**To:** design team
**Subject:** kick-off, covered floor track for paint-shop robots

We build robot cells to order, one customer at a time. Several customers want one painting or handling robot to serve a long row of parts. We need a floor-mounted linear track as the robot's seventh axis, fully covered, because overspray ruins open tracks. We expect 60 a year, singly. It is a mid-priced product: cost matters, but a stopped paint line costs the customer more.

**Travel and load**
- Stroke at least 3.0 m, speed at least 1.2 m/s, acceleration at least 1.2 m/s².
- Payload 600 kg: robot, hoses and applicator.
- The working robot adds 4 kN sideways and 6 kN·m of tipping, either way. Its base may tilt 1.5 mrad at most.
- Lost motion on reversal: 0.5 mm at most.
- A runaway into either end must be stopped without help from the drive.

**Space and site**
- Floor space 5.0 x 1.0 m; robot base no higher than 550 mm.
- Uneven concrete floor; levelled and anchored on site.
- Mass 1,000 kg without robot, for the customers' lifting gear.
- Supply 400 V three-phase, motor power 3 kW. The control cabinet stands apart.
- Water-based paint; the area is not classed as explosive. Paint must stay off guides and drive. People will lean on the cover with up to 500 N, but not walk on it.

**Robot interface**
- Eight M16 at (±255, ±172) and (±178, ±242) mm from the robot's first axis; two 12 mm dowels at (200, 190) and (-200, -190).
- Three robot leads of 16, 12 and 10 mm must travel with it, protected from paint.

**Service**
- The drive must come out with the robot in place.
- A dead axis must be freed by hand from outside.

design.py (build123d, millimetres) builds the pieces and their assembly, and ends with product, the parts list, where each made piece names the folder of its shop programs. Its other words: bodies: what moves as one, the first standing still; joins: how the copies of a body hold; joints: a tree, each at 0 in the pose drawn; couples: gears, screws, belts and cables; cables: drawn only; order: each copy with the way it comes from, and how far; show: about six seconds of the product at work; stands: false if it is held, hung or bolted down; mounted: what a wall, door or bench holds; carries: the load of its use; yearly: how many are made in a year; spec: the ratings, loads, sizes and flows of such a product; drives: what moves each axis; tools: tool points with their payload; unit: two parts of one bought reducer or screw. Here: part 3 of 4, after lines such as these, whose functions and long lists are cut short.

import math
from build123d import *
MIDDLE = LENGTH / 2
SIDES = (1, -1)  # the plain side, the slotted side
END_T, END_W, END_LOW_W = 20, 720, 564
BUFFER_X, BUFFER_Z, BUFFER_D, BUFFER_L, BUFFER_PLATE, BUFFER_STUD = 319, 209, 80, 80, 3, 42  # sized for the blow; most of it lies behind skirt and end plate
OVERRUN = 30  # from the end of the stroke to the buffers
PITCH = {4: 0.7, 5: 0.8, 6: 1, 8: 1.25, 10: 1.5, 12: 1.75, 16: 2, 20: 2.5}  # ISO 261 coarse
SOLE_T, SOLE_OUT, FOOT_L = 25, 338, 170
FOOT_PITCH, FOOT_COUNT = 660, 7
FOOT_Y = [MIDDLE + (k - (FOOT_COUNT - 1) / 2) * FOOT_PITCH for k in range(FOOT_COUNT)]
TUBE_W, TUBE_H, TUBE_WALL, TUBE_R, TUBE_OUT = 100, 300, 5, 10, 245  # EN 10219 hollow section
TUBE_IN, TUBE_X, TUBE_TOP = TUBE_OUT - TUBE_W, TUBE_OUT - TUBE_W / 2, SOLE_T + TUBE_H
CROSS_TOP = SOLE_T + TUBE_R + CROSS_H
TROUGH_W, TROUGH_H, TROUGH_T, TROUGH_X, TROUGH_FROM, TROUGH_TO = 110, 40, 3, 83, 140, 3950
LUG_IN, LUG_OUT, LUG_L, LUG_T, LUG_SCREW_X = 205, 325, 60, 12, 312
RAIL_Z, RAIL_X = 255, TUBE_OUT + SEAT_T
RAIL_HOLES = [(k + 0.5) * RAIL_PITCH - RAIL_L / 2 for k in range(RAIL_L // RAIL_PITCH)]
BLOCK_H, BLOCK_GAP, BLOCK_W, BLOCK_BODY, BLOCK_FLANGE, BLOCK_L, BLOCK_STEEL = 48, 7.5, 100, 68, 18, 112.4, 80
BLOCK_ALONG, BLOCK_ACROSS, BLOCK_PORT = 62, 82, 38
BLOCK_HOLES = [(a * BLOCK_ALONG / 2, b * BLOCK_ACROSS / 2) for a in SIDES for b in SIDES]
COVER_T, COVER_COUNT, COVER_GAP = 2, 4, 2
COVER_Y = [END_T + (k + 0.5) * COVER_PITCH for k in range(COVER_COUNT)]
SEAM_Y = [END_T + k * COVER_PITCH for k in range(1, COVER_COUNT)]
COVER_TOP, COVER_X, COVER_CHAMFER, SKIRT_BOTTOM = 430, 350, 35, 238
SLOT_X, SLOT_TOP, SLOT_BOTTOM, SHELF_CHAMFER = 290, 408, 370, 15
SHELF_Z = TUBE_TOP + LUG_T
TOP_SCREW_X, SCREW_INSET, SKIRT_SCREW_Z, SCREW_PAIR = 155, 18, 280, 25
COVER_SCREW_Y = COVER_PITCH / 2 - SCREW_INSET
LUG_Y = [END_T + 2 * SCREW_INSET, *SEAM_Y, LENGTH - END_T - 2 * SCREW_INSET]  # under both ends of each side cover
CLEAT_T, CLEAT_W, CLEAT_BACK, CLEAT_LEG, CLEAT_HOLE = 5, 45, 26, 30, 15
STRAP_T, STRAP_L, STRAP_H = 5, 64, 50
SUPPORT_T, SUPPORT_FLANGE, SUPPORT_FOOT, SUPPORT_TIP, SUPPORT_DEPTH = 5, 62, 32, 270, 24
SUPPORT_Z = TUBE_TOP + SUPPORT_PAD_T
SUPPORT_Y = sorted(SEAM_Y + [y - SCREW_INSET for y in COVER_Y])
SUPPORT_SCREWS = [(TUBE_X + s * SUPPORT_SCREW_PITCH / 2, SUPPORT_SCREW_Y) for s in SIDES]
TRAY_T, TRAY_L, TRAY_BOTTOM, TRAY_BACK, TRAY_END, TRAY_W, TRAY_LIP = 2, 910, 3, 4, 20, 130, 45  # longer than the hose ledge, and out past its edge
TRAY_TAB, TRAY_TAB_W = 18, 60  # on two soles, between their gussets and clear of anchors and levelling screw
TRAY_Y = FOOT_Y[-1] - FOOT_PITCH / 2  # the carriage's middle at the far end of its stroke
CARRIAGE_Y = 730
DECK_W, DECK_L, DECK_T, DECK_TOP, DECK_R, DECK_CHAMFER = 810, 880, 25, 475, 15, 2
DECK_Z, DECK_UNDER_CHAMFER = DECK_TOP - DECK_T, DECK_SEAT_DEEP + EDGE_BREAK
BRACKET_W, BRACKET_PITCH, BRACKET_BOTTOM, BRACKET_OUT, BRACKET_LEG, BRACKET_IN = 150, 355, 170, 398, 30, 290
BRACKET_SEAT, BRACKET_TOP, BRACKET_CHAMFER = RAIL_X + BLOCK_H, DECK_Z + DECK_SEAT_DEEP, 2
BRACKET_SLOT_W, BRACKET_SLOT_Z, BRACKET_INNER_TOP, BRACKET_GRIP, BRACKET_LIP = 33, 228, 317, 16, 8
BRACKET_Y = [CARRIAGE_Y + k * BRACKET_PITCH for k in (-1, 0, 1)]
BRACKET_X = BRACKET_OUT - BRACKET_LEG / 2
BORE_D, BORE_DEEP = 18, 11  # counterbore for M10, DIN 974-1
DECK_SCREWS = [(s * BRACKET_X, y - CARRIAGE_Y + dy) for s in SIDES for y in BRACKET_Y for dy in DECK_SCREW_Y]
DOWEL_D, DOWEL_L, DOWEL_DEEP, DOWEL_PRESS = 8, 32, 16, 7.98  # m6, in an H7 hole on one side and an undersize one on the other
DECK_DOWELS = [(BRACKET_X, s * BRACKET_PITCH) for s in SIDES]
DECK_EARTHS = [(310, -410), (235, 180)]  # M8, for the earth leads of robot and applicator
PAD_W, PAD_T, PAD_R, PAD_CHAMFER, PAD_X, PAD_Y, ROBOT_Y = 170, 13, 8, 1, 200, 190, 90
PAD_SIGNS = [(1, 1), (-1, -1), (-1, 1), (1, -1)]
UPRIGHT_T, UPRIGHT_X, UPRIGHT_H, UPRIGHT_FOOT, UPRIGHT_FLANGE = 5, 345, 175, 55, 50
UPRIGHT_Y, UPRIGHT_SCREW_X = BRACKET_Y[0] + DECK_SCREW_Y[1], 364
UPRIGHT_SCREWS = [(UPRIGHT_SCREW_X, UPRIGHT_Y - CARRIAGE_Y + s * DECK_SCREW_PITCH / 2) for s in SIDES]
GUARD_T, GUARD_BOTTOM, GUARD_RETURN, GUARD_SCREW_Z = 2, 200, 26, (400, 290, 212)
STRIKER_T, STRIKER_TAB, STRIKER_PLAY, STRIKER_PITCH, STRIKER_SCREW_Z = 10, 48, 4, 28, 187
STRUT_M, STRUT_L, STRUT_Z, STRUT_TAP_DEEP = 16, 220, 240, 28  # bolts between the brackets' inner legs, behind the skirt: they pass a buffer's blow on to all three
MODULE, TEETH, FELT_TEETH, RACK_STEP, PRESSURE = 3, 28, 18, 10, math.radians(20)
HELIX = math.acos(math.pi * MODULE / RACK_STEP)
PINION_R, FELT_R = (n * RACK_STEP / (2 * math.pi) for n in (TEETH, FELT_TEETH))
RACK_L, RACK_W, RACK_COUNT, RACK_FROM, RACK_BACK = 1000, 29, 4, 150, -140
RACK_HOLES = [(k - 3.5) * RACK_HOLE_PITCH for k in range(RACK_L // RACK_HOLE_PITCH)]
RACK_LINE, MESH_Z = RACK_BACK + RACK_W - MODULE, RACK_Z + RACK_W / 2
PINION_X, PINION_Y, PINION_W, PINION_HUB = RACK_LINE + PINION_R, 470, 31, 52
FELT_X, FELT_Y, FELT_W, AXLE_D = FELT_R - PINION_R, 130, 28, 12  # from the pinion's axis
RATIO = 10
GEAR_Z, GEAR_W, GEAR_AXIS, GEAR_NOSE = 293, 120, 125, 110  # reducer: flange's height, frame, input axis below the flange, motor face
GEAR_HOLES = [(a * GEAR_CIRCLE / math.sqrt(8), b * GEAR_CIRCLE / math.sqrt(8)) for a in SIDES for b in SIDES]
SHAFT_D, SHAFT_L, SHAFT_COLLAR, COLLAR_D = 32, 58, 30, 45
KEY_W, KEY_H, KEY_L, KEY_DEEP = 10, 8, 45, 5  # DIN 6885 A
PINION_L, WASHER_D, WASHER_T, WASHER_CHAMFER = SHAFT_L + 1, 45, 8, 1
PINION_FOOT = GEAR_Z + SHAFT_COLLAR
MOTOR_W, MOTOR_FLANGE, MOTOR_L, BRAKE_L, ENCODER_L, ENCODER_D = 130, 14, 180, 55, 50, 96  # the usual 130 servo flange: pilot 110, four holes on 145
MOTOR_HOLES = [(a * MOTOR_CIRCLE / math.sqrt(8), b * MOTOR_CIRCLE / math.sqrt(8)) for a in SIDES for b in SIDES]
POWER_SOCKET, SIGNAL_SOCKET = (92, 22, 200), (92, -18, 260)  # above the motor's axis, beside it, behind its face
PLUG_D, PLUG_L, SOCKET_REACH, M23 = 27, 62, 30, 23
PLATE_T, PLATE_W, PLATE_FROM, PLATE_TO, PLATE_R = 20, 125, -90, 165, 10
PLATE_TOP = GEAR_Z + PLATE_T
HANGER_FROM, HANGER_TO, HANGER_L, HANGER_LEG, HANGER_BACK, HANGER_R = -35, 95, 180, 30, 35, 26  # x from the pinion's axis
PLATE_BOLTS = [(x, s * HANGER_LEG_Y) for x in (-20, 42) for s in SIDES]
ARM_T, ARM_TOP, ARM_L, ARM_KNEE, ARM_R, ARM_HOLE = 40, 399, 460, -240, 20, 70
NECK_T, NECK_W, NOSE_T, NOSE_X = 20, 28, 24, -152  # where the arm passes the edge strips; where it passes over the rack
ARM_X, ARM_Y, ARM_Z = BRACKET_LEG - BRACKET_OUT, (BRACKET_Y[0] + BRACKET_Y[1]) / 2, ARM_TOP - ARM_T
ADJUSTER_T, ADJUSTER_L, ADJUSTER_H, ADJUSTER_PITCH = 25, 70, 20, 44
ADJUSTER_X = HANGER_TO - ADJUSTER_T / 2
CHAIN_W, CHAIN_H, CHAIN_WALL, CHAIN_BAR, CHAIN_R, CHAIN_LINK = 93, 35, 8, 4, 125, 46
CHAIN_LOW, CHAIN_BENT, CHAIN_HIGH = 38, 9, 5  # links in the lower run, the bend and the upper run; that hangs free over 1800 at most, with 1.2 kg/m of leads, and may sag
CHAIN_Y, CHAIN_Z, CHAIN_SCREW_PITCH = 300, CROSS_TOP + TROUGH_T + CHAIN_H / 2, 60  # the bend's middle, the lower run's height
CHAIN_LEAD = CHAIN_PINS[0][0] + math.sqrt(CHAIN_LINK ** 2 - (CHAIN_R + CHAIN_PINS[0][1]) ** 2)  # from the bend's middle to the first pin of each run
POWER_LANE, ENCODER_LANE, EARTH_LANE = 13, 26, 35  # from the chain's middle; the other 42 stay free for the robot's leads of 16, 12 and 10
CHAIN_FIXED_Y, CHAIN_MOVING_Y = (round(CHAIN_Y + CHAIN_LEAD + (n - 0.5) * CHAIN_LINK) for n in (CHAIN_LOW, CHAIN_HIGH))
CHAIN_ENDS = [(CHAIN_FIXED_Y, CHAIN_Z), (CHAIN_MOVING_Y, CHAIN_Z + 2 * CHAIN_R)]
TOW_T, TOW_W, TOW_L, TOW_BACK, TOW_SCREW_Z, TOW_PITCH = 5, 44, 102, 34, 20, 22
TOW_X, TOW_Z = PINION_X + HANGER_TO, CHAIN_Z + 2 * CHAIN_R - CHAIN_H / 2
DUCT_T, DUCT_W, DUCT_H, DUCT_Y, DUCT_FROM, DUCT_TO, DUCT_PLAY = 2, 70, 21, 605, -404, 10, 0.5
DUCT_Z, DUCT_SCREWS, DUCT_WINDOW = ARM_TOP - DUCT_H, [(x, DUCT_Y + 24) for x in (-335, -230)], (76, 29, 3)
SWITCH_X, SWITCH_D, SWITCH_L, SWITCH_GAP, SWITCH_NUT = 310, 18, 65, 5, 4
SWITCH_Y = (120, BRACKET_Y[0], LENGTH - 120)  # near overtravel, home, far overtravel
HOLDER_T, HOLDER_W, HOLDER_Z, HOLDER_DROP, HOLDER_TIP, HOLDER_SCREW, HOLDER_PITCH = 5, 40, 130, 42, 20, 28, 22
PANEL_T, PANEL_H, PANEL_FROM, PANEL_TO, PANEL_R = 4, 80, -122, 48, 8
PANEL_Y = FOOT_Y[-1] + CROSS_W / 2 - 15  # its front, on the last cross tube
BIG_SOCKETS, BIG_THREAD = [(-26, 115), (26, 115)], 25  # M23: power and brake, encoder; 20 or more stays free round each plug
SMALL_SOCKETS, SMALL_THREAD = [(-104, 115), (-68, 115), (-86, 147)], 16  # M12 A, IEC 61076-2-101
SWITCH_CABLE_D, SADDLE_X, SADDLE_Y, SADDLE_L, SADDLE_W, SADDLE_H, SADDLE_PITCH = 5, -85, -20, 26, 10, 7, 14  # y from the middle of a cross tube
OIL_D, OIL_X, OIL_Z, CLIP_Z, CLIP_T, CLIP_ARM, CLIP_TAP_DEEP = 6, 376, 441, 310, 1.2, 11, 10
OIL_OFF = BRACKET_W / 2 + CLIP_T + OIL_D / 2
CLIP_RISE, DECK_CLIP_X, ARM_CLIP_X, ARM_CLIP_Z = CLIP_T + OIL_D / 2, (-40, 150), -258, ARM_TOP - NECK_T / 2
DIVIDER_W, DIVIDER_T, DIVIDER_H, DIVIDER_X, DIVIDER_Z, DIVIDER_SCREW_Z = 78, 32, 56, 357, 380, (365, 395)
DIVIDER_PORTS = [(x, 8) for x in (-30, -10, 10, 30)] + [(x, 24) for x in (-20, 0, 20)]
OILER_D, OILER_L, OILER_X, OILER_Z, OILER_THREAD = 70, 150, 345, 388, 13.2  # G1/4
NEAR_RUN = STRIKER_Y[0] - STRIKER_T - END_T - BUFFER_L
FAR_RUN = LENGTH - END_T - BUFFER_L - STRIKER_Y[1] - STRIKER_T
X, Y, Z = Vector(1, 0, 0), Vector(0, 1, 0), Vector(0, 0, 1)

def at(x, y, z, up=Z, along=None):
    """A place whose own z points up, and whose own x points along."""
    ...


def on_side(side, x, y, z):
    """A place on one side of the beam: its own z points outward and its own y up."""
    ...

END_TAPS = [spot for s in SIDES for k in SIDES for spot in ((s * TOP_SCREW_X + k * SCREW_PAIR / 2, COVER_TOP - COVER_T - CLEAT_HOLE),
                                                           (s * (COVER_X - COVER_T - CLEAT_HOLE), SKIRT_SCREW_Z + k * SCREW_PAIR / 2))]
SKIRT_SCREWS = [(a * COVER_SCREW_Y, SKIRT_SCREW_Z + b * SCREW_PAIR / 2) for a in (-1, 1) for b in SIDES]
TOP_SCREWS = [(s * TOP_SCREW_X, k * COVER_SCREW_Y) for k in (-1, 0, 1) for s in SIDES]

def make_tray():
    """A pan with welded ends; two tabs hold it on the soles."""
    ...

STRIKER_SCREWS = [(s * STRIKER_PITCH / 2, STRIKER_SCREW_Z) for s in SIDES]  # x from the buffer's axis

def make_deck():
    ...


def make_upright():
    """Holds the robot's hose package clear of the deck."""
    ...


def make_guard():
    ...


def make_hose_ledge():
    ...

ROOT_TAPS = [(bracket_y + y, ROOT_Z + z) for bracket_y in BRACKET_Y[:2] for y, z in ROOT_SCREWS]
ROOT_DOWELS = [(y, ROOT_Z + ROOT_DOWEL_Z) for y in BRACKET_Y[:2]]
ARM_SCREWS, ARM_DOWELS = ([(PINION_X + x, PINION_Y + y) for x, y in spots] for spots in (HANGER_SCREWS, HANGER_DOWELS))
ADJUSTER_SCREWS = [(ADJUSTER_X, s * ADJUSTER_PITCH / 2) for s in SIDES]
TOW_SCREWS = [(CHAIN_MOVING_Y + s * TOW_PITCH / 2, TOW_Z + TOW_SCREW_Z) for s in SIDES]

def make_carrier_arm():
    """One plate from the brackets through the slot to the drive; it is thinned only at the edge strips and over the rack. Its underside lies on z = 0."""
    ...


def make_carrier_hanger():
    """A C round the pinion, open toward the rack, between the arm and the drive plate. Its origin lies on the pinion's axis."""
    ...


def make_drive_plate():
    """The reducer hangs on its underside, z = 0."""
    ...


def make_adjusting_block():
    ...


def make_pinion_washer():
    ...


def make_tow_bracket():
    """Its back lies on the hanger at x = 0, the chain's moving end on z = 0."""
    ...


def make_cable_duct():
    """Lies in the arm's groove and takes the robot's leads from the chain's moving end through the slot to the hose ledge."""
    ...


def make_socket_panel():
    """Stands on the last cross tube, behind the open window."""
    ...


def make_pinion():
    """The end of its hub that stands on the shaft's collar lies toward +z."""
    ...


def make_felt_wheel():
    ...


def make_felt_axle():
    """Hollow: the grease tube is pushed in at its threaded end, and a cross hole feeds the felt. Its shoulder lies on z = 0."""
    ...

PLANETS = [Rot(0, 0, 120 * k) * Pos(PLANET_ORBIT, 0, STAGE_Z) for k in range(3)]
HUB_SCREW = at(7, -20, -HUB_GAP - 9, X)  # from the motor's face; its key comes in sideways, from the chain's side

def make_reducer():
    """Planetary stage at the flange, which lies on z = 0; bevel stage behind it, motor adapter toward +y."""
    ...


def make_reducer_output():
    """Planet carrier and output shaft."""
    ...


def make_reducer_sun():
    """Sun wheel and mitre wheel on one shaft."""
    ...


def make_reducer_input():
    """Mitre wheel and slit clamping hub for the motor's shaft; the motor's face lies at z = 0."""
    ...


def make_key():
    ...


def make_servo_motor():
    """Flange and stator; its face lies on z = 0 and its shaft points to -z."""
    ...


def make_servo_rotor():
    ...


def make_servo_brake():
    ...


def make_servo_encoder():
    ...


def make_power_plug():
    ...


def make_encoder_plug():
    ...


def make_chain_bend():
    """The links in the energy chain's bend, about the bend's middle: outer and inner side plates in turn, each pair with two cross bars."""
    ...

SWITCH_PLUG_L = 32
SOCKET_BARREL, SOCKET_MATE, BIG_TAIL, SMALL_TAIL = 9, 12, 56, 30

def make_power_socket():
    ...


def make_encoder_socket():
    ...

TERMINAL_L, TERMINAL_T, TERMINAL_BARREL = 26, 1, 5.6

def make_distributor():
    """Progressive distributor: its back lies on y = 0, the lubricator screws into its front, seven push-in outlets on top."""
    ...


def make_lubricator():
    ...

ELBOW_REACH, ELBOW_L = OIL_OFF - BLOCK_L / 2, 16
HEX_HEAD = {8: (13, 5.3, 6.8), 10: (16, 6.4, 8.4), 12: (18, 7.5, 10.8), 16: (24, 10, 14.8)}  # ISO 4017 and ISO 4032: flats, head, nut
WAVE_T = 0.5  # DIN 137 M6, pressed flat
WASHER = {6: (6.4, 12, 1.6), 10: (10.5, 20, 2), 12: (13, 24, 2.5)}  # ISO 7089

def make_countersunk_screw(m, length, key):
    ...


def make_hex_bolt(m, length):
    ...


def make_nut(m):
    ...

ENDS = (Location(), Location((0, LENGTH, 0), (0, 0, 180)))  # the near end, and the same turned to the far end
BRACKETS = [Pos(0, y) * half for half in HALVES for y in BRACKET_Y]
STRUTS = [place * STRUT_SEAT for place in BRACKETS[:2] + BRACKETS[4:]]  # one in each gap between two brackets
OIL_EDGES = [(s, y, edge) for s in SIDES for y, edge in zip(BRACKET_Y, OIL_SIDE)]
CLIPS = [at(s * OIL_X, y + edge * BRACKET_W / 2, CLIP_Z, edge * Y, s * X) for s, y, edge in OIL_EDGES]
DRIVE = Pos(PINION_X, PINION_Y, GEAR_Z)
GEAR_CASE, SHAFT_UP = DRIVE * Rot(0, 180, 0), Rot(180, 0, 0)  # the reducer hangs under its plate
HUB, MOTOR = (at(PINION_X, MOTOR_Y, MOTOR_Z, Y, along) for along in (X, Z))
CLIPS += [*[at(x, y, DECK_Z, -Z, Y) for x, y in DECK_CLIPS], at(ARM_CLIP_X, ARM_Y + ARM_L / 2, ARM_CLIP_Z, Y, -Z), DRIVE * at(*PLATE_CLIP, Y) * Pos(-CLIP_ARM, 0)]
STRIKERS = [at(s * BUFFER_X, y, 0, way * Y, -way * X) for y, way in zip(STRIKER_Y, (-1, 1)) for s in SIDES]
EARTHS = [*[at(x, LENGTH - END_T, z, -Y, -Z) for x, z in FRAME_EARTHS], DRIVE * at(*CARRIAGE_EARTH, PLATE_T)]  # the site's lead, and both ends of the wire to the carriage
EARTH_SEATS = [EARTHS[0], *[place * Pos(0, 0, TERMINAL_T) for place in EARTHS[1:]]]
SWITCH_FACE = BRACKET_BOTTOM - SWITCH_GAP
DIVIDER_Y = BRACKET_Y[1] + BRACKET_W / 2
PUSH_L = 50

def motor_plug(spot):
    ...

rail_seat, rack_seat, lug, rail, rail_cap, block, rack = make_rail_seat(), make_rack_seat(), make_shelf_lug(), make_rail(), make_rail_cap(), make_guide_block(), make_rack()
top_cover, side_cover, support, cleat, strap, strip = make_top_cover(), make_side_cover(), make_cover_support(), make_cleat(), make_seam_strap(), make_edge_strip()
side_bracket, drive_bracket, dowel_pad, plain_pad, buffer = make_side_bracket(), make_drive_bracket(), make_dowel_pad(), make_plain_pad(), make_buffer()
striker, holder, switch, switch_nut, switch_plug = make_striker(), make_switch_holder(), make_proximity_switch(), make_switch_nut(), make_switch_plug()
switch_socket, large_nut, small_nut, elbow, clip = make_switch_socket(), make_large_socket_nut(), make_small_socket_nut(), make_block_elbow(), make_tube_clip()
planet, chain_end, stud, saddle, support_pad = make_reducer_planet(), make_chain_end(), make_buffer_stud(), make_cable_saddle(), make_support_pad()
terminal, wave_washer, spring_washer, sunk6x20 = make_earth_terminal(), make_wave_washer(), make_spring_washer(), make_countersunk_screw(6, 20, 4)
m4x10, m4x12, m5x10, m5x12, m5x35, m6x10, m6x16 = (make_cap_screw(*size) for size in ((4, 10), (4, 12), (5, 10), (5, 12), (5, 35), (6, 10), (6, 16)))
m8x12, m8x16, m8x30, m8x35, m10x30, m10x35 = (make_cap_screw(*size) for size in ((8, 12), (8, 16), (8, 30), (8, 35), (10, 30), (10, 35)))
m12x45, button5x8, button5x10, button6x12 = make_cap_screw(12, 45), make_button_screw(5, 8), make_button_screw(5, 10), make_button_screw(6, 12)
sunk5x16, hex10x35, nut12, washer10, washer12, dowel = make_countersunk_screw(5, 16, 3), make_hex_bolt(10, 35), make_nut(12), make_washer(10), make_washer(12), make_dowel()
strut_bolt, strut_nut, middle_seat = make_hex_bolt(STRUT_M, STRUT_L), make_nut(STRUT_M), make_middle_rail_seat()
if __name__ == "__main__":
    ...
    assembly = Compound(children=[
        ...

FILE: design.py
        *[end * at(x, END_T + CLEAT_T, z, Y) * m5x12 for end in ENDS for x, z in END_TAPS],  # Cleat screw
        *[Location((0, y, SUPPORT_Z)) * support for y in SUPPORT_Y],  # Cover support

        *[Location((x, y + dy, SUPPORT_Z + SUPPORT_T)) * m8x16 for y in SUPPORT_Y for x, dy in SUPPORT_SCREWS],  # Support screw
        *[Location((0, y, 0)) * top_cover for y in COVER_Y],  # Top cover
        *[Location((0, y, 0)) * side_cover for y in COVER_Y],  # Side cover
        *[on_side(s, COVER_X - COVER_T - STRAP_T, y, SKIRT_SCREW_Z) * strap for s in SIDES for y in SEAM_Y],  # Seam strap
        *[Location((x, y + dy, COVER_TOP)) * button5x8 for y in COVER_Y for x, dy in TOP_SCREWS],  # Top screw
        *[on_side(s, COVER_X, y + dy, z) * button5x8 for s in SIDES for y in COVER_Y for dy, z in SKIRT_SCREWS],  # Skirt screw
        *[Location((-LUG_SCREW_X, y + s * COVER_SCREW_Y, SHELF_Z + COVER_T)) * button5x10 for y in COVER_Y for s in SIDES],  # Shelf screw
        *[Location((COVER_T / 2 - SLOT_X, y, z), (0, turn, 0)) * strip for z, turn in ((SLOT_TOP, 0), (SLOT_BOTTOM, 180)) for y in COVER_Y],  # Edge strip
        Location((-SOLE_OUT, TRAY_Y, 0)) * make_tray(),  # Tray-1
        *[Location((TRAY_TAB / 2 - SOLE_OUT, y, SOLE_T + TRAY_T)) * button6x12 for y in FOOT_Y[-2:]],  # Tray screw
        *[Location((-TUBE_OUT, y, HOLDER_Z)) * holder for y in SWITCH_Y],  # Switch holder
        *[on_side(-1, TUBE_OUT + HOLDER_T, y + s * HOLDER_PITCH / 2, HOLDER_Z - HOLDER_SCREW) * m5x10 for y in SWITCH_Y for s in SIDES],  # Holder screw
        *[Location((-SWITCH_X, y, SWITCH_FACE)) * switch for y in SWITCH_Y],  # Proximity switch
        *[Location((-SWITCH_X, y, z)) * switch_nut for z in (HOLDER_Z - HOLDER_T - SWITCH_NUT, HOLDER_Z) for y in SWITCH_Y],  # Switch nut
        *[at(-SWITCH_X, y, SWITCH_FACE - SWITCH_L, -Z) * switch_plug for y in SWITCH_Y],  # Switch plug
        *[Location((SADDLE_X, y + SADDLE_Y, CROSS_TOP)) * saddle for y in FOOT_Y],  # Cable saddle
        *[Location((SADDLE_X, y + SADDLE_Y, CROSS_TOP + SADDLE_H)) * m4x12 for y in FOOT_Y],  # Saddle screw
        at(0, PANEL_Y, 0, -Y) * make_socket_panel(),  # Socket panel-1
        at(BIG_SOCKETS[0][0], PANEL_Y - PANEL_T, BIG_SOCKETS[0][1], Y) * make_power_socket(),  # Power socket-1
        at(BIG_SOCKETS[1][0], PANEL_Y - PANEL_T, BIG_SOCKETS[1][1], Y) * make_encoder_socket(),  # Encoder socket-1
        *[at(x, PANEL_Y - PANEL_T, z, Y) * switch_socket for x, z in SMALL_SOCKETS],  # Switch socket
        *[at(x, PANEL_Y, z, Y) * large_nut for x, z in BIG_SOCKETS],  # Large socket nut
        *[at(x, PANEL_Y, z, Y) * small_nut for x, z in SMALL_SOCKETS],  # Small socket nut
        *[place * terminal for place in EARTHS[1:]],  # Earth terminal
        *[place * wave_washer for place in EARTH_SEATS],  # Earth washer
        *[place * Pos(0, 0, WAVE_T) * m6x10 for place in EARTH_SEATS],  # Earth screw
        Location((TROUGH_X, CHAIN_Y, CHAIN_Z + CHAIN_R)) * make_chain_bend(),  # Energy chain bend-1
        *[Location((TROUGH_X, y, z)) * chain_end for y, z in CHAIN_ENDS],  # Energy chain end
        *[Location((TROUGH_X + s * CHAIN_SCREW_PITCH / 2, y, z - CHAIN_H / 2 + CHAIN_BAR)) * m5x12 for y, z in CHAIN_ENDS for s in SIDES],  # Chain screw
        *[on_side(s, RAIL_X, y, RAIL_Z) * block for s in SIDES for y in BRACKET_Y],  # Guide block
        *[at(s * (RAIL_X + BLOCK_PORT), y + edge * BLOCK_L / 2, RAIL_Z, edge * Y, -Z) * elbow for s, y, edge in OIL_EDGES],  # Block elbow
        *[place * side_bracket for place in BRACKETS[:3]],  # Side bracket
        *[place * drive_bracket for place in BRACKETS[3:]],  # Drive bracket
        *[place * at(BRACKET_SEAT + BRACKET_GRIP, y, RAIL_Z + z, X) * m10x30 for place in BRACKETS for y, z in BLOCK_HOLES],  # Block screw
        *[place * Pos(0, 0, BRACKET_PITCH - BRACKET_W - HEX_HEAD[STRUT_M][1]) * strut_bolt for place in STRUTS],  # Strut bolt
        *[place * strut_nut for place in STRUTS],  # Strut nut
        *[place * striker for place in STRIKERS],  # Striker
        *[place * Pos(x, z, STRIKER_T) * sunk6x20 for place in STRIKERS for x, z in STRIKER_SCREWS],  # Striker screw
        *[place * clip for place in CLIPS],  # Tube clip
        *[place * Pos(CLIP_ARM, 0, 2 * CLIP_T) * m4x10 for place in CLIPS],  # Clip screw
        Location((0, CARRIAGE_Y, DECK_Z)) * make_deck(),  # Deck-1
        *[Location((a * PAD_X, CARRIAGE_Y + ROBOT_Y + b * PAD_Y, DECK_TOP), (0, 0, 180 * (b < 0))) * dowel_pad for a, b in PAD_SIGNS[:2]],  # Dowel pad
        *[Location((a * PAD_X, CARRIAGE_Y + ROBOT_Y + b * PAD_Y, DECK_TOP), (0, 0, 180 * (b < 0))) * plain_pad for a, b in PAD_SIGNS[2:]],  # Plain pad
        *[Location((x, CARRIAGE_Y + y, DECK_TOP - BORE_DEEP)) * m10x30 for x, y in DECK_SCREWS],  # Deck screw
        *[Location((x, CARRIAGE_Y + y, BRACKET_TOP - DOWEL_DEEP)) * dowel for x, y in DECK_DOWELS],  # Deck dowel
        *[Location((x, CARRIAGE_Y + y, DECK_TOP)) * m8x12 for x, y in DECK_EARTHS],  # Bonding screw
        Location((UPRIGHT_X, UPRIGHT_Y, DECK_TOP)) * make_upright(),  # Upright-1
        *[Location((x, CARRIAGE_Y + y, DECK_TOP + UPRIGHT_T)) * sunk5x16 for x, y in UPRIGHT_SCREWS],  # Upright screw
        Location((-BRACKET_OUT, CARRIAGE_Y, 0)) * make_guard(),  # Guard-1
        Location((-BRACKET_OUT - GUARD_T, CARRIAGE_Y, 0)) * make_hose_ledge(),  # Hose ledge-1
        *[on_side(-1, BRACKET_OUT + sheets * GUARD_T, y, z) * button6x12 for sheets, z in zip((2, 1, 1), GUARD_SCREW_Z) for y in BRACKET_Y],  # Guard screw
        Location((0, 0, ARM_Z)) * make_carrier_arm(),  # Carrier arm-1
        *[on_side(-1, BRACKET_OUT - BORE_DEEP, y, z) * m10x35 for y, z in ROOT_TAPS],  # Carrier screw
        *[at(ARM_X + DOWEL_DEEP, y, z, -X) * dowel for y, z in ROOT_DOWELS],  # Carrier dowel
        Location((0, DUCT_Y, DUCT_Z)) * make_cable_duct(),  # Cable duct-1
        *[Location((x, y, DUCT_Z + DUCT_T)) * button5x8 for x, y in DUCT_SCREWS],  # Duct screw
        DRIVE * Pos(0, 0, PLATE_T) * make_carrier_hanger(),  # Carrier hanger-1
        *[Location((x, y, ARM_TOP - BORE_DEEP)) * m10x30 for x, y in ARM_SCREWS],  # Hanger screw
        *[Location((x, y, ARM_TOP - NOSE_T - DOWEL_DEEP)) * dowel for x, y in ARM_DOWELS],  # Hanger dowel
        DRIVE * make_drive_plate(),  # Drive plate-1
        *[DRIVE * at(x, y, 0, -Z) * washer10 for x, y in PLATE_BOLTS],  # Plate washer
        *[DRIVE * at(x, y, -WASHER[10][2], -Z) * hex10x35 for x, y in PLATE_BOLTS],  # Plate bolt
        DRIVE * Pos(ADJUSTER_X, 0, PLATE_T - ADJUSTER_H) * make_adjusting_block(),  # Adjusting block-1
        *[DRIVE * at(x, y, PLATE_T - ADJUSTER_H, -Z) * m8x35 for x, y in ADJUSTER_SCREWS],  # Adjuster screw
        DRIVE * at(PLATE_W / 2 + PUSH_L, 0, PLATE_T - ADJUSTER_H / 2, X) * make_hex_bolt(8, PUSH_L),  # Push screw-1
        DRIVE * at(HANGER_TO, 0, PLATE_T - ADJUSTER_H / 2, X) * make_nut(8),  # Lock nut-1
        GEAR_CASE * make_reducer(),  # Reducer-1
        DRIVE * SHAFT_UP * make_reducer_output(),  # Reducer output-1
        *[DRIVE * SHAFT_UP * place * planet for place in PLANETS],  # Reducer planet
        DRIVE * SHAFT_UP * make_reducer_sun(),  # Reducer sun-1
        HUB * make_reducer_input(),  # Reducer input-1
        HUB * HUB_SCREW * m6x16,  # Hub screw-1
        *[DRIVE * Pos(x, y, PLATE_T) * m8x35 for x, y in GEAR_HOLES],  # Reducer screw
        DRIVE * at(SHAFT_D / 2 - KEY_DEEP, 0, SHAFT_COLLAR + SHAFT_L / 2, X, Z) * make_key(),  # Key-1
        Location((PINION_X, PINION_Y, MESH_Z)) * SHAFT_UP * make_pinion(),  # Pinion-1
        Location((PINION_X, PINION_Y, PINION_FOOT + PINION_L)) * make_pinion_washer(),  # Pinion washer-1
        Location((PINION_X, PINION_Y, PINION_FOOT + PINION_L + WASHER_T)) * make_countersunk_screw(12, 30, 8),  # Pinion screw-1
        DRIVE * Pos(FELT_X, FELT_Y, PLATE_T) * SHAFT_UP * make_felt_axle(),  # Felt axle-1
        Location((PINION_X + FELT_X, PINION_Y + FELT_Y, MESH_Z)) * make_felt_wheel(),  # Felt wheel-1
        MOTOR * make_servo_motor(),  # Servo motor-1
        MOTOR * make_servo_rotor(),  # Servo rotor-1
        MOTOR * make_servo_brake(),  # Servo brake-1
        MOTOR * make_servo_encoder(),  # Servo encoder-1
        *[MOTOR * Pos(x, y, MOTOR_FLANGE) * m8x30 for x, y in MOTOR_HOLES],  # Motor screw
        motor_plug(POWER_SOCKET) * make_power_plug(),  # Power plug-1
        motor_plug(SIGNAL_SOCKET) * make_encoder_plug(),  # Encoder plug-1
        Location((TOW_X, CHAIN_MOVING_Y, TOW_Z)) * make_tow_bracket(),  # Tow bracket-1
        *[at(TOW_X + TOW_T, y, z, X) * button6x12 for y, z in TOW_SCREWS],  # Tow screw
        Location((-DIVIDER_X, DIVIDER_Y, DIVIDER_Z)) * make_distributor(),  # Distributor-1
        *[at(-BRACKET_X, DIVIDER_Y + DIVIDER_T - 6, z, Y) * m5x35 for z in DIVIDER_SCREW_Z],  # Distributor screw
        at(-OILER_X, DIVIDER_Y + DIVIDER_T, OILER_Z, Y) * make_lubricator(),  # Lubricator-1
    ])


# ================================================================ product
def copies(name, first, last=None, step=1):
    """name-1 to name-first, or name-first to name-last."""
    return [f"{name}-{k}" for k in (range(first, last + 1, step) if last else range(1, first + 1))]


def put(names, way=Z, travel=100):
    return {"put": [names] if isinstance(names, str) else names, "from": list(way), "travel": travel}


def made(name, material, finish, **more):
    return {name: {"folder": name.lower().replace(" ", "_"), "material": material, "finish": finish, **more}}


def unit(name, material, finish, grams, *threads):
    return {"bought": name, "material": material, "finish": finish, "grams": grams, **({"threads": list(threads)} if threads else {})}


def thread(male, d, start, way, length, pitch=None):
    return {"male": male, "d": d, "pitch": pitch or PITCH[d], "from": list(start), "to": list(Vector(start) + way * length)}


def bulkhead(kind, mate, barrel, pins, material, grams):
    """A panel nut holds its barrel."""
    name = f"{kind} bulkhead connector, coupling thread M{mate} x 1, with backshell and cable clamp, IP67, keyed, {pins}"
    return unit(name, material, "nickel", grams, thread(True, barrel, (0, 0, 0), Z, SOCKET_BARREL, 1.5))


def screws(finish, **sizes):
    return {name.replace("_", " "): {"bought": size, "finish": finish} for name, size in sizes.items()}


WHITE, BLACK, BRIGHT = "#e6e6e1 paint", "blackened steel", "zinc steel"
GREEN_YELLOW = "#9bbf30 plastic"
S355, S235, DC01 = "structural steel S355", "mild steel S235", "steel DC01"
GUIDE = "profile rail and carriage 35, flanged, rails 4320 long, 49.5 kN"
SERVO = "AC servo motor 130 flange, 400 V 3 kW, 9.5 N m, 3000 rpm, with 24 V brake and multi-turn absolute encoder"
REDUCER = "right-angle planetary reducer 120, 10:1, 5 arcmin, 230 N m rated, 410 N m peak"
GEARING = "helical rack set, module 3, quality 6: hardened and ground racks of 1000, pinion of 28 teeth, felt wheel of 18 on its hollow axle"
PROXIMITY = "inductive proximity switch M18 x 1, 8 mm, PNP normally closed, 24 V, M12 connector"
BUFFER = "cellular polyurethane buffer 80 x 80, 0.7 kJ, 31 kN, on a steel plate with stud M12"
CHAIN = f"energy chain 27 x 77, radius {CHAIN_R}, {CHAIN_LOW + CHAIN_BENT + CHAIN_HIGH} links of {CHAIN_LINK}, antistatic, end links with tie combs"
MOTOR_RATED, MOTOR_PEAK, MOTOR_RPM, EFFICIENCY = 9.5, 28, 3000, 0.94
THRUST = RATIO * EFFICIENCY * 1000 / PINION_R  # N at the rack for each N m of the motor
PAYLOAD = 600  # kg on the pads; with the carriage and the rotor it takes 1.8 kN to reach 1.5 m/s2
# Carriage, payload and rotor carry 1.07 kJ at full speed. The two buffers of an end take 1.4 kJ with no help from the drive, which leaves room for its peak thrust over the 50 of crush.
BUFFER_BLOW = 31000  # N on each buffer at its rating
TOOTH_FORCE = Vector(math.tan(PRESSURE) / math.cos(HELIX), 1, math.tan(HELIX)) * MOTOR_PEAK * THRUST  # N at peak: apart, along the rack, along the pinion
STROKE = [OVERRUN - NEAR_RUN, FAR_RUN - OVERRUN]
PADS = copies("Dowel pad", 2) + copies("Plain pad", 2)
SOLES = copies("Sole", 12) + copies("Tray sole", 2)
TUBES = ("Plain tube-1", "Rack tube-1")
END_TUBES = (*TUBES, *reversed(TUBES))
RAIL_SCREWS = 2 * len(RAIL_HOLES)

pieces = {
    **{k: v for name in ("Plain tube", "Rack tube", "Cross tube", "Tube cap", "Cheek", "Sole", "Tray sole", "Gusset", "Rail seat", "Rack seat", "Shelf lug", "Support pad", "End plate",
                         "Window plate", "Deck") for k, v in made(name, S355, WHITE).items()},
    **{k: v for name in ("Carrier arm", "Carrier hanger", "Striker") for k, v in made(name, S355, BLACK).items()},
    **{k: v for name in ("Top cover", "Side cover", "Guard", "Hose ledge") for k, v in made(name, DC01, WHITE).items()},
    **{k: v for name in ("Cover support", "Cleat", "Seam strap", "Tow bracket", "Switch holder", "Cable duct") for k, v in made(name, S235, BRIGHT).items()},
    **{k: v for name in ("Side bracket", "Drive bracket", "Drive plate", "Adjusting block", "Pinion washer") for k, v in made(name, "steel C45", BLACK).items()},
    **made("Chain trough", S235, WHITE), **made("Chain pad", S235, WHITE), **made("Upright", S235, WHITE), **made("Socket panel", S235, WHITE), **made("Tray", "stainless steel 304", "stainless steel"),
    **made("Dowel pad", S355, "#a9b070 paint"), **made("Plain pad", S355, "#a9b070 paint"),
    **made("Middle rail seat", S355, WHITE),
    "Rail": unit(GUIDE, "bearing steel", "ground steel", 27200),
    "Guide block": unit(GUIDE, "bearing steel", "ground steel", 1560, *[thread(False, 10, (x, y, BLOCK_H), -Z, BLOCK_FLANGE) for x, y in BLOCK_HOLES],
                        *[thread(False, 6, (s * BLOCK_L / 2, 0, BLOCK_PORT), -s * X, 8) for s in SIDES]),
    "Rail cap": unit("rail hole cap C8, for counterbores of 14", "acetal (POM)", "#2f6b3c plastic", 0.7),
    "Rack": unit(GEARING, "steel C45", "ground steel", 5600),
    "Pinion": unit(GEARING, "case-hardening steel 16MnCr5", "ground steel", 1550),
    "Felt wheel": unit(GEARING, "felt", "#d9c9a0 felt", 25),
    "Felt axle": unit(GEARING, "steel", BRIGHT, 90, thread(True, 10, (0, 0, 0), Z, PLATE_T)),
    "Reducer": unit(REDUCER, "steel and aluminium", "aluminium", 10500, *[thread(False, 8, (x, y, 0), Z, 18) for x, y in GEAR_HOLES],
                    *[thread(False, 8, (x, GEAR_NOSE, GEAR_AXIS + z), -Y, 18) for x, z in MOTOR_HOLES]),
    "Reducer output": unit(REDUCER, "steel", "ground steel", 1650, thread(False, 12, (0, 0, -SHAFT_COLLAR - SHAFT_L), Z, 28)),
    "Reducer planet": unit(REDUCER, "steel", "ground steel", 220),
    "Reducer sun": unit(REDUCER, "steel", "ground steel", 290),
    "Reducer input": unit(REDUCER, "steel", "steel", 1200, thread(False, 6, (HUB_SCREW * Pos(0, 0, -8)).position, -X, 11)),
    "Key": unit("parallel key DIN6885 A 10 x 8 x 45, steel C45", "steel C45", "steel", 27),
    "Servo motor": unit(SERVO, "aluminium, steel and copper", "black paint", 8200),
    "Servo rotor": unit(SERVO, "steel", "steel", 3900),
    "Servo brake": unit(SERVO, "steel", "black paint", 2300, thread(True, M23, (*POWER_SOCKET[:2], POWER_SOCKET[2] - SOCKET_REACH), Z, 12, 1)),
    "Servo encoder": unit(SERVO, "aluminium", "dark grey paint", 450, thread(True, M23, (*SIGNAL_SOCKET[:2], SIGNAL_SOCKET[2] - SOCKET_REACH), Z, 12, 1)),
    "Power plug": unit("M23 power cable plug, keyed, 6 pins, 630 V 28 A", "zinc", "nickel", 120, thread(False, M23, (0, 0, 0), -Z, 10, 1)),
    "Encoder plug": unit("M23 signal cable plug, keyed, 9 pins, 160 V 7 A", "zinc", "nickel", 100, thread(False, M23, (0, 0, 0), -Z, 10, 1)),
    "Energy chain end": unit(CHAIN, "PA6-GF30", "black plastic", 95),
    "Energy chain bend": unit(CHAIN, "PA6-GF30", "black plastic", 370),
    "Buffer": unit(BUFFER, "polyurethane rubber", "#9c1c20 plastic", 200),
    "Buffer stud": unit(BUFFER, "steel", BRIGHT, 155, thread(True, 12, (0, 0, 0), -Z, BUFFER_STUD)),
    "Edge strip": unit("edge protector clip profile 6 x 12 for 2 mm sheet, steel core", "rubber EPDM", "black rubber", 80),
    "Proximity switch": unit(PROXIMITY, "brass, nickel plated", "nickel", 45, thread(True, SWITCH_D, (0, 0, 0), -Z, SWITCH_L - 12, 1), thread(True, 12, (0, 0, -SWITCH_L), Z, 10, 1)),
    "Switch nut": unit("thin nut M18 x 1", "brass, nickel plated", "nickel", 7, thread(False, SWITCH_D, (0, 0, 0), Z, SWITCH_NUT, 1)),
    "Switch plug": unit("moulded cable plug M12 A, keyed, 4 pins, 250 V 4 A", "TPU", "black plastic", 14, thread(False, 12, (0, 0, 0), -Z, 7, 1)),
    "Power socket": bulkhead("power", M23, BIG_THREAD, "6 pins, 630 V 28 A", "zinc", 150),
    "Encoder socket": bulkhead("signal", M23, BIG_THREAD, "9 pins, 160 V 7 A", "zinc", 140),
    "Switch socket": bulkhead("A-coded sensor", 12, SMALL_THREAD, "4 pins, 250 V 4 A", "brass, nickel plated", 45),
    "End spring washer": unit("spring lock washer M12, DIN 127 B, 12.2 x 21.1 x 2.5", "spring steel", BLACK, 4),
    "Large socket nut": unit("panel nut M25 x 1.5", "brass, nickel plated", "nickel", 6, thread(False, BIG_THREAD, (0, 0, 0), Z, 3, 1.5)),
    "Small socket nut": unit("panel nut M16 x 1.5", "brass, nickel plated", "nickel", 3, thread(False, SMALL_THREAD, (0, 0, 0), Z, 3, 1.5)),
    "Cable saddle": unit("nylon twin cable saddle 2 x 5 mm, M4, black", "PA6", "black plastic", 1.3),
    "Earth terminal": unit("crimp ring terminal M6, bare, 4-6 mm2", "copper, tinned", "tin", 2),
    "Distributor": unit("progressive grease distributor, 7 push-in outlets for 6 mm tube, inlet G1/4", "aluminium", "aluminium", 420,
                        thread(False, OILER_THREAD, (DIVIDER_X - OILER_X, DIVIDER_T, OILER_Z - DIVIDER_Z), -Y, 14, 1.337)),
    "Lubricator": unit("automatic lubricator 125 ml, G1/4, with its own battery", "PA6", "#d8a820 plastic", 430, thread(True, OILER_THREAD, (0, 0, 0), -Z, 10, 1.337)),
    "Block elbow": unit("push-in elbow M6, long, 6 mm tube", "brass", "nickel", 14, thread(True, 6, (0, 0, 0), -Z, 5)),
    "Tube clip": unit("nylon P-clip 6 mm, 10 wide, M4, black", "PA6", "black plastic", 0.65),
    # The screws of brackets, carrier and drive, and the felt wheel's axle, go in with medium thread locker; the push screw and the strut bolts have lock nuts.
    **screws(BLACK, Rail_screw="ISO4762 M8x30", Rack_screw="ISO4762 M8x35", End_screw="ISO4762 M12x45", End_washer="ISO7089 M12", Cleat_screw="ISO4762 M5x12",
             Support_screw="ISO4762 M8x16", Block_screw="ISO4762 M10x30", Clip_screw="ISO4762 M4x10", Deck_screw="ISO4762 M10x30", Bonding_screw="ISO4762 M8x12",
             Upright_screw="ISO10642 M5x16", Carrier_screw="ISO4762 M10x35", Adjuster_screw="ISO4762 M8x35", Reducer_screw="ISO4762 M8x35", Pinion_screw="ISO10642 M12x30",
             Motor_screw="ISO4762 M8x30", Hanger_screw="ISO4762 M10x30", Hub_screw="ISO4762 M6x16", Distributor_screw="ISO4762 M5x35", Chain_screw="ISO4762 M5x12",
             Striker_screw="ISO10642 M6x20"),
    **screws(BRIGHT, Buffer_washer="ISO7089 M12", Buffer_nut="ISO4032 M12", Top_screw="ISO7380 M5x8", Skirt_screw="ISO7380 M5x8", Shelf_screw="ISO7380 M5x10",
             Tray_screw="ISO7380 M6x12", Guard_screw="ISO7380 M6x12", Holder_screw="ISO4762 M5x10", Tow_screw="ISO7380 M6x12", Duct_screw="ISO7380 M5x8",
             Saddle_screw="ISO4762 M4x12", Earth_screw="ISO4762 M6x10", Earth_washer="DIN137 M6",
             Plate_washer="ISO7089 M10", Plate_bolt="ISO4017 M10x35 10.9", Push_screw=f"ISO4017 M8x{PUSH_L}", Lock_nut="ISO4032 M8",
             Strut_bolt=f"ISO4017 M{STRUT_M}x{STRUT_L}", Strut_nut=f"ISO4032 M{STRUT_M}"),
    **screws("ground steel", **dict.fromkeys(("Deck_dowel", "Carrier_dowel", "Hanger_dowel", "Rack_dowel"), f"ISO2338 {DOWEL_D}x{DOWEL_L}")),
}

CARRIAGE_EARTH_PARTS = ("Earth terminal-2", "Earth washer-3", "Earth screw-3")
carriage = ["Deck-1", *PADS, "Carrier arm-1", "Carrier hanger-1", "Upright-1", "Guard-1", "Hose ledge-1", "Drive plate-1", "Adjusting block-1", "Push screw-1", "Lock nut-1", "Reducer-1",
            "Felt axle-1", "Servo motor-1", "Servo brake-1", "Servo encoder-1", "Power plug-1", "Encoder plug-1", "Tow bracket-1", "Distributor-1", "Lubricator-1",
            *CARRIAGE_EARTH_PARTS, "Cable duct-1", "Energy chain end-2", *copies("Chain screw", 3, 4),
            *[c for name, count in (("Guide block", 6), ("Block elbow", 6), ("Side bracket", 3), ("Drive bracket", 3), ("Block screw", 24), ("Tube clip", len(CLIPS)), ("Clip screw", len(CLIPS)),
                                    ("Striker", 4), ("Striker screw", 8), ("Deck screw", 24), ("Deck dowel", 2), ("Bonding screw", 2), ("Upright screw", 2), ("Guard screw", 9),
                                    ("Carrier screw", 8), ("Carrier dowel", 2), ("Hanger screw", 4), ("Hanger dowel", 2), ("Plate washer", 4), ("Plate bolt", 4), ("Adjuster screw", 2),
                                    ("Reducer screw", 4), ("Motor screw", 4), ("Tow screw", 2), ("Distributor screw", 2), ("Duct screw", 2), ("Strut bolt", 4), ("Strut nut", 4))
              for c in copies(name, count)]]

# All welds are MAG; seats and trough are stitch-welded.
# The welded beam and the welded deck go to the stress-relieving furnace (600 C) before any of their faces is cut.
welds = [*[(c, tube) for c in copies("Cross tube", FOOT_COUNT) for tube in TUBES],
         *zip(copies("Tube cap", 4), END_TUBES), *zip(copies("Cheek", 4), END_TUBES), *zip(copies("Cheek", 4), copies("Tube cap", 4)),
         *[(c, TUBES[k // FOOT_COUNT]) for k, c in enumerate(SOLES)],
         *[(c, other) for k, c in enumerate(copies("Gusset", 4 * FOOT_COUNT)) for other in (SOLES[k // 2], TUBES[k // (2 * FOOT_COUNT)])],
         *zip(copies("Rail seat", 4), END_TUBES), *zip(copies("Rail seat", 4), copies("Tube cap", 4)), *zip(copies("Middle rail seat", 2), TUBES),
         *[(c, "Rack tube-1") for c in copies("Rack seat", RACK_COUNT) + copies("Shelf lug", len(LUG_Y))],
         *[(c, "Plain tube-1") for c in copies("Support pad", len(SUPPORT_Y))],
         *[("Chain trough-1", c) for c in [*copies("Cross tube", FOOT_COUNT - 1), "Chain pad-1"]], ("Socket panel-1", f"Cross tube-{FOOT_COUNT}"),
         *[(c, "Deck-1") for c in PADS]]
joins = [*[[a, b, "weld"] for a, b in welds],
         *[[c, f"Rail-{k // len(RAIL_HOLES) + 1}", "press"] for k, c in enumerate(copies("Rail cap", RAIL_SCREWS))],
         *[[a, b, "clamp"] for a, b in zip(copies("Edge strip", 8), copies("Top cover", 4) + copies("Side cover", 4))],
         ["Deck dowel-1", "Side bracket-3", "press"], ["Deck dowel-2", "Side bracket-1", "press"],
         *[[c, "Carrier arm-1", "press"] for c in copies("Carrier dowel", 2)],
         *[[c, "Carrier hanger-1", "press"] for c in copies("Hanger dowel", 2)],
         *[[c, f"{other}-{k // 2 + 1}", "press"] for k, c in enumerate(copies("Rack dowel", 2 * RACK_COUNT)) for other in ("Rack seat", "Rack")],
         *[[a, b, "glue"] for a, b in zip(copies("Buffer", 4), copies("Buffer stud", 4))],
         ["Servo rotor-1", "Reducer input-1", "clamp"]]


def one_by_one(names, way, travel=100):
    return [put(name, way, travel) for name in names]


def both_sides(name, count, travel=100):
    """The first half of the copies comes from the plain side, the second from the slotted side."""
    return [put(copies(name, count // 2), X, travel), put(copies(name, count // 2 + 1, count), -X, travel)]


def end_group(k, plate, out):
    """An end plate with its buffers and cleats; out points away from the track."""
    part = lambda name, count: copies(name, k * count + 1, (k + 1) * count)
    return [put(plate, out), *[put(list(pair), -out) for pair in zip(part("Buffer", 2), part("Buffer stud", 2))],
            put(part("Buffer washer", 2), out), put(part("Buffer nut", 2), out), put(part("Cleat", 4), -out), put(part("Cleat screw", 8), -out)]


def strut_steps(k, bracket, side):
    """The bolt goes fully home on the bench; once the deck is screwed down, it is run out finger-tight against the next bracket and locked from below."""
    bolt = {"group": f"strut {k}", "steps": [put(f"Strut bolt-{k}"), put(f"Strut nut-{k}", -side * Y, 50)]}
    return [{"group": f"bracket {k}", "steps": [put(bracket), bolt, put(f"@strut {k}", side * Y, 40)]}, put(f"@bracket {k}", side * X)]


def cover_steps(side, cover, first_strip):
    """Each length gets its edge strip and the strap of its far seam on the bench, and is then let down into the brackets."""
    steps, way = [], side * X
    for k in range(COVER_COUNT):
        screw = 4 * k + (0 if side > 0 else 4 * COVER_COUNT)
        near, far, name = copies("Skirt screw", screw + 1, screw + 2), copies("Skirt screw", screw + 3, screw + 4), f"{cover.lower()} {k + 1}"
        bench = [put(f"{cover}-{k + 1}"), put(f"Edge strip-{first_strip + k}", -side * Z, 20)]
        if k < COVER_COUNT - 1:
            bench += [put(f"Seam strap-{k + (1 if side > 0 else COVER_COUNT)}", -way, 20), put(far, way, 20)]
        steps += [{"group": name, "steps": bench}, put("@" + name, Z, 300), put(near + (far if k == COVER_COUNT - 1 else []), way, 12)]
    return steps


order = [
    put("Plain tube-1"), put(copies("Cross tube", FOOT_COUNT), -X), put("Rack tube-1", -X),
    put(copies("Tube cap", 2), -Y), put(copies("Tube cap", 3, 4), Y), put(["Cheek-1", "Cheek-4"], X), put(["Cheek-2", "Cheek-3"], -X),
    put(SOLES[:FOOT_COUNT], X, 150), put(SOLES[FOOT_COUNT:], -X, 150), *both_sides("Gusset", 4 * FOOT_COUNT),
    *one_by_one(["Rail seat-1", "Middle rail seat-1", "Rail seat-4"], X), *one_by_one(["Rail seat-2", "Middle rail seat-2", "Rail seat-3"], -X), *one_by_one(copies("Rack seat", RACK_COUNT), Z),
    put(copies("Shelf lug", len(LUG_Y))), put(copies("Support pad", len(SUPPORT_Y))),
    {"group": "trough", "steps": [put("Chain trough-1"), put("Chain pad-1", -Z)]}, put("@trough", Z, 260), put("Socket panel-1", Z, 260),
    *both_sides("Rail", 2), *both_sides("Rail screw", RAIL_SCREWS, 50), *both_sides("Rail cap", RAIL_SCREWS, 10),
    put(["Power socket-1", "Encoder socket-1", *copies("Switch socket", 3)], -Y, 30), put(copies("Large socket nut", 2) + copies("Small socket nut", 3), Y, 30),
    put(copies("Switch holder", 3), -X), put(copies("Holder screw", 6), -X, 30),
    {"group": "switches", "steps": [put(copies("Proximity switch", 3)), put(copies("Switch nut", 4, 6), Z, 50)]}, put("@switches"),
    put(copies("Switch nut", 3), -Z, 40), put(copies("Switch plug", 3), -Z, 15),
    *[put([f"Guide block-{k}", f"Guide block-{k + 3}"], -Y, BRACKET_Y[k - 1] + BLOCK_L) for k in (3, 2, 1)],
    put(["Block elbow-1", "Block elbow-4"], Y, 20), put(["Block elbow-2", "Block elbow-3", "Block elbow-5", "Block elbow-6"], -Y, 20),
    # Each rack is set to the last with a mating gauge and screwed down; only then are its dowel holes drilled and reamed through rack and seat.
    *[step for k in range(RACK_COUNT) for step in (put(f"Rack-{k + 1}", X, 40), put(copies("Rack screw", k * len(RACK_HOLES) + 1, (k + 1) * len(RACK_HOLES)), Z, 60))],
    put(copies("Rack dowel", 2 * RACK_COUNT), Z, 60),
    *strut_steps(1, "Side bracket-1", 1), *strut_steps(2, "Side bracket-2", 1), put("Side bracket-3", X),
    put("Drive bracket-1", -X), *strut_steps(3, "Drive bracket-2", -1), *strut_steps(4, "Drive bracket-3", -1), *both_sides("Block screw", 24, 120),
    put(copies("Striker", 2), -Y, 20), put(copies("Striker screw", 4), -Y, 30), put(copies("Striker", 3, 4), Y, 20), put(copies("Striker screw", 5, 8), Y, 30),
    put(["Tube clip-1", "Tube clip-4"], Y, 20), put(["Tube clip-2", "Tube clip-3", "Tube clip-5", "Tube clip-6"], -Y, 20),
    put(["Clip screw-1", "Clip screw-4"], Y, 20), put(["Clip screw-2", "Clip screw-3", "Clip screw-5", "Clip screw-6"], -Y, 20),
    {"group": "near end", "steps": end_group(0, "End plate-1", -Y)}, put("@near end", -Y, 150),
    {"group": "far end", "steps": [*end_group(1, "Window plate-1", Y), put("Earth terminal-1", -Y), put(copies("Earth washer", 2), -Y), put(copies("Earth screw", 2), -Y)]},
    put("@far end", Y, 150),
    *[put(copies(f"End {part}", first, first + 5), way) for first, way in ((1, -Y), (7, Y)) for part in ("washer", "spring washer", "screw")],
    *cover_steps(-1, "Side cover", 5), put(copies("Shelf screw", 2 * COVER_COUNT), Z, 20),
    {"group": "arm", "steps": [put("Carrier arm-1"), put("Tube clip-13", Y, 20), put("Clip screw-13", Y, 20)]},
    {"put": ["@arm"], "path": [[4, 0, 0], [0, 0, 150]]}, put(copies("Carrier screw", 8), -X, 60), put(copies("Carrier dowel", 2), -X, 60),
    {"group": "drive", "steps": [
        put("Carrier hanger-1"), put("Drive plate-1", -Z), put(copies("Plate washer", 4), -Z, 20), put(copies("Plate bolt", 4), -Z, 45), put("Adjusting block-1", -Z),
        put(copies("Adjuster screw", 2), -Z, 45), {"group": "push screw", "steps": [put("Push screw-1"), put("Lock nut-1", -X, 50)]}, put("@push screw", X, 60),
        {"group": "reducer", "steps": [put(["Reducer-1", "Reducer output-1", *copies("Reducer planet", 3), "Reducer sun-1", "Reducer input-1"]), put("Key-1", X, 20)]},
        put("@reducer", -Z, 120), put(copies("Reducer screw", 4)), put("Pinion-1"), put("Pinion washer-1"), put("Pinion screw-1"), put(["Felt axle-1", "Felt wheel-1"]),
        *[put(part, Z, 20) for part in CARRIAGE_EARTH_PARTS], put("Tube clip-14", Y, 20), put("Clip screw-14", Y, 20),
        put(["Servo motor-1", "Servo rotor-1", "Servo brake-1", "Servo encoder-1"], Y), put(copies("Motor screw", 4), Y, 40), put("Hub screw-1", X)]},
    {"put": ["@drive"], "path": [[8, 0, 0], [0, 0, -17], [0, 200, 0], [18, 0, 0], [0, 0, 400]]}, put(copies("Hanger screw", 4), Z, 60), put(copies("Hanger dowel", 2), Z, 60),
    put("Tow bracket-1"), put(copies("Tow screw", 2), X, 20), put("Cable duct-1"), put(copies("Duct screw", 2), Z, 30),
    put([*copies("Energy chain end", 2), "Energy chain bend-1"], Z, 300), put(copies("Chain screw", 4), Z, 300),
    *[{"put": [c], "path": [[0, -15, 0], [0, 0, 200]]} for c in ("Encoder plug-1", "Power plug-1")],
    put(copies("Cable saddle", FOOT_COUNT), Z, 350), put(copies("Saddle screw", FOOT_COUNT), Z, 350),
    put("Distributor-1", Y, 20), put(copies("Distributor screw", 2), Y, 50), put("Lubricator-1", Y, 15),
    put(copies("Cover support", len(SUPPORT_Y)), Z, 150), put(copies("Support screw", 2 * len(SUPPORT_Y)), Z, 30),
    *cover_steps(1, "Top cover", 1), put(copies("Top screw", COVER_COUNT * len(TOP_SCREWS)), Z, 20),
    put(copies("Deck dowel", 2), Z, 40),
    {"group": "deck", "steps": [put("Deck-1"), put(PADS), put(copies("Tube clip", 7, 12), -Z, 20), put(copies("Clip screw", 7, 12), -Z, 20)]},
    put("@deck"), put(copies("Deck screw", 24), Z, 60), put(copies("Bonding screw", 2)), put("Upright-1"), put(copies("Upright screw", 2), Z, 30),
    put("Guard-1", -X), put("Hose ledge-1", -X), put(copies("Guard screw", 9), -X, 20), put("Tray-1", -X), {"put": copies("Tray screw", 2), "path": [[0, 0, 40], [-200, 0, 0]]},
]


def run(d, finish, *spots):
    """A cable or tube through (body, point, direction)."""
    return {"d": d, "finish": finish, "through": [[body, list(point), list(Vector(way).normalized())] for body, point, way in spots]}


def chain_sides():
    strands = [(TROUGH_X + s * (CHAIN_W - CHAIN_WALL) / 2, k * (CHAIN_H - CHAIN_WALL) / 6) for s in SIDES for k in (-3, -1, 1, 3)]
    return [run(CHAIN_WALL, "black plastic", (body, (x, y - 1.5 * CHAIN_LINK, z + dz), -Y), ("chain bend", (x, CHAIN_Y + CHAIN_LEAD + math.sqrt(CHAIN_H ** 2 / 4 - dz ** 2), z + dz), -Y))
            for body, (y, z) in zip(("base", "carriage"), CHAIN_ENDS) for x, dz in strands]


def chain_cable(d, finish, lane, first, last):
    """From the far end along the trough and through the energy chain, tied to its comb at each end, to the drive."""
    x, lying = TROUGH_X + lane, CROSS_TOP + TROUGH_T + d / 2 + 0.5
    turns = [math.radians(a) for a in range(0, 181, 45)]
    bend = [("chain bend", (x, CHAIN_Y - CHAIN_R * math.sin(a), CHAIN_Z + CHAIN_R - CHAIN_R * math.cos(a)), (0, -math.cos(a), math.sin(a))) for a in turns]
    return run(d, finish, *[("base", *spot) for spot in first], ("base", (x, TROUGH_TO, lying), -Y),
               ("base", (x, CHAIN_FIXED_Y + 200, lying), -Y), ("base", (x, CHAIN_FIXED_Y + 20, CHAIN_Z), -Y), *bend,
               ("carriage", (x, CHAIN_MOVING_Y + 30, CHAIN_Z + 2 * CHAIN_R), Y), *[("carriage", *spot) for spot in last])


def motor_cable(d, finish, lane, socket, spot, *past):
    """Sheathed from the clamp of its bulkhead connector to the clamp of its plug; past: its way round the drive plate."""
    return chain_cable(d, finish, lane, [((socket[0], PANEL_Y - PANEL_T - BIG_TAIL, socket[1]), -Y)], [*past, (motor_plug(spot).position - Y * PLUG_L, Y)])


def switch_cable(k, y, socket):
    """Under the rack tube, then along the cross tubes to its socket; the far one passes the panel's edge and turns back."""
    x, z, low = SADDLE_X + (k - 0.5) * SADDLE_PITCH, CROSS_TOP + SWITCH_CABLE_D / 2, SOLE_T / 2
    tail, edge = PANEL_Y - PANEL_T - SMALL_TAIL, (PANEL_FROM - TUBE_IN) / 2
    spots = [((-SWITCH_X, y, SWITCH_FACE - SWITCH_L - SWITCH_PLUG_L), -Z), ((40 - SWITCH_X, y, low), X), ((-TUBE_IN - 25, y, low), X)]
    if y < MIDDLE:
        spots += [((x, y + 5, (low + z) / 2), Z), ((x, y + 42, z), Y), ((x, FOOT_Y[-1] + SADDLE_Y + SADDLE_W, z), Y)]
    else:
        spots += [((edge, y, low + 35), Z), ((edge, y, socket[1] - 40), Z), ((edge, y - 40, socket[1]), -Y), ((edge, tail - 5, socket[1]), -Y),
                  (((edge + socket[0]) / 2, tail - 5 - (socket[0] - edge) / 2, socket[1]), X)]
    return run(SWITCH_CABLE_D, "black rubber", *[("base", *spot) for spot in spots], ("base", (socket[0], tail, socket[1]), Y))


def outlet(k):
    return Vector(DIVIDER_PORTS[k][0] - DIVIDER_X, DIVIDER_Y + DIVIDER_PORTS[k][1], DIVIDER_Z + DIVIDER_H / 2 + 6)


def block_tube(port, side, y, edge):
    """From the distributor under the deck to a bracket, down its edge, round the skirt and up into the block."""
    start, y, port_x = outlet(port), y + edge * OIL_OFF, RAIL_X + BLOCK_PORT
    loop, turn = (OIL_X - port_x) / 2, RAIL_Z - ELBOW_L - 10
    if side > 0:
        lane = start.Y + 9 * (6 - port)
        spots = [((start.X + 27, lane, OIL_Z), X), ((-SLOT_X + 40, lane, OIL_Z), X), *[((x, y, DECK_Z - CLIP_RISE), X) for x in (DECK_CLIP_X[0] - 15, DECK_CLIP_X[1] + 15)],
                 ((COVER_X - 2 * COVER_CHAMFER, y, OIL_Z), X), ((COVER_X, y, COVER_TOP - 22), X - 1.5 * Z), ((OIL_X, y, CLIP_Z + 10), -Z)]
    else:
        way, lane = Y if y > start.Y else -Y, start.X if y > start.Y else start.X + 8
        spots = [((lane, start.Y + 27 * way.Y, OIL_Z), way)]
        if way.Y * edge > 0:  # past its own bracket, and round its leg above the cable duct
            spots += [((lane, y + 22, OIL_Z), way), ((-OIL_X + 9, y - 5, OIL_Z - 12), -0.6 * X - 0.4 * Y - Z), ((-OIL_X, y - 3, ARM_TOP - 4), 0.1 * Y - Z)]
        else:
            spots += [((lane, y + 150 * edge, OIL_Z), way), ((-OIL_X, y + 35 * edge, OIL_Z), way), ((-OIL_X, y, OIL_Z - 35), -Z)]
        spots += [((-OIL_X, y, CLIP_Z + 10), -Z)]
    spots += [((side * OIL_X, y, turn), -Z), ((side * (OIL_X - loop), y, turn - loop), -side * X), ((side * port_x, y, turn), Z), ((side * port_x, y, RAIL_Z - ELBOW_L), Z)]
    return run(OIL_D, "#b9b9b2 plastic", ("carriage", start, Z), *[("carriage", *spot) for spot in spots])


def felt_tube(port):
    """Through the slot beside the carrier's arm, over the rack, down the drive plate's end and up into the felt wheel's axle."""
    start, y, z = outlet(port), ARM_Y + ARM_L / 2 + CLIP_RISE, ARM_CLIP_Z
    x, axle, down = PINION_X + FELT_X, PINION_Y + FELT_Y, PINION_Y + PLATE_TO + CLIP_RISE
    outside = Vector(-SLOT_X - NECK_W / 2, y, start.Z)
    spots = [(start, Z), ((start + outside) / 2 + Z * 3 * OIL_D, outside - start), (outside, -Z), ((-SLOT_X + 10, y, z), X), ((ARM_CLIP_X + 15, y, z), X),
             ((x - 20, down + 50, z - 4), X - 1.5 * Y), ((x, down, PLATE_TOP + 10), -Z), ((x, down, GEAR_Z - 10), -Z),
             ((x, (down + axle) / 2, GEAR_Z - 10 - (down - axle) / 2), -Y), ((x, axle, GEAR_Z - 10), Z)]
    return run(OIL_D, "#b9b9b2 plastic", *[("carriage", *spot) for spot in spots])


def earth_wire():
    """From the frame through the chain to the drive plate."""
    frame, moving = ((place * Pos(TERMINAL_L, 0, TERMINAL_BARREL / 2)).position for place in EARTHS[1:])
    x, high = TROUGH_X + EARTH_LANE, CHAIN_Z + 2 * CHAIN_R
    return chain_cable(5, GREEN_YELLOW, EARTH_LANE, [(frame, -Z), ((x, frame.Y - 70, CROSS_TOP + 6), -Y)], [((x - 45, moving.Y, high + 25), -X), (moving, -X)])


product = {
    "name": "Fully covered floor track, robot seventh axis",
    "yearly": 60,
    "pieces": pieces,
    "bodies": {"base": ["Plain tube-1"], "carriage": carriage, "pinion": ["Pinion-1", "Reducer output-1", "Key-1", "Pinion washer-1", "Pinion screw-1"],
               "rotor": ["Servo rotor-1", "Reducer input-1", "Hub screw-1"], "sun": ["Reducer sun-1"], "felt wheel": ["Felt wheel-1"], "chain bend": ["Energy chain bend-1"],
               **{f"planet {k}": [f"Reducer planet-{k}"] for k in (1, 2, 3)}},
    "joins": joins,
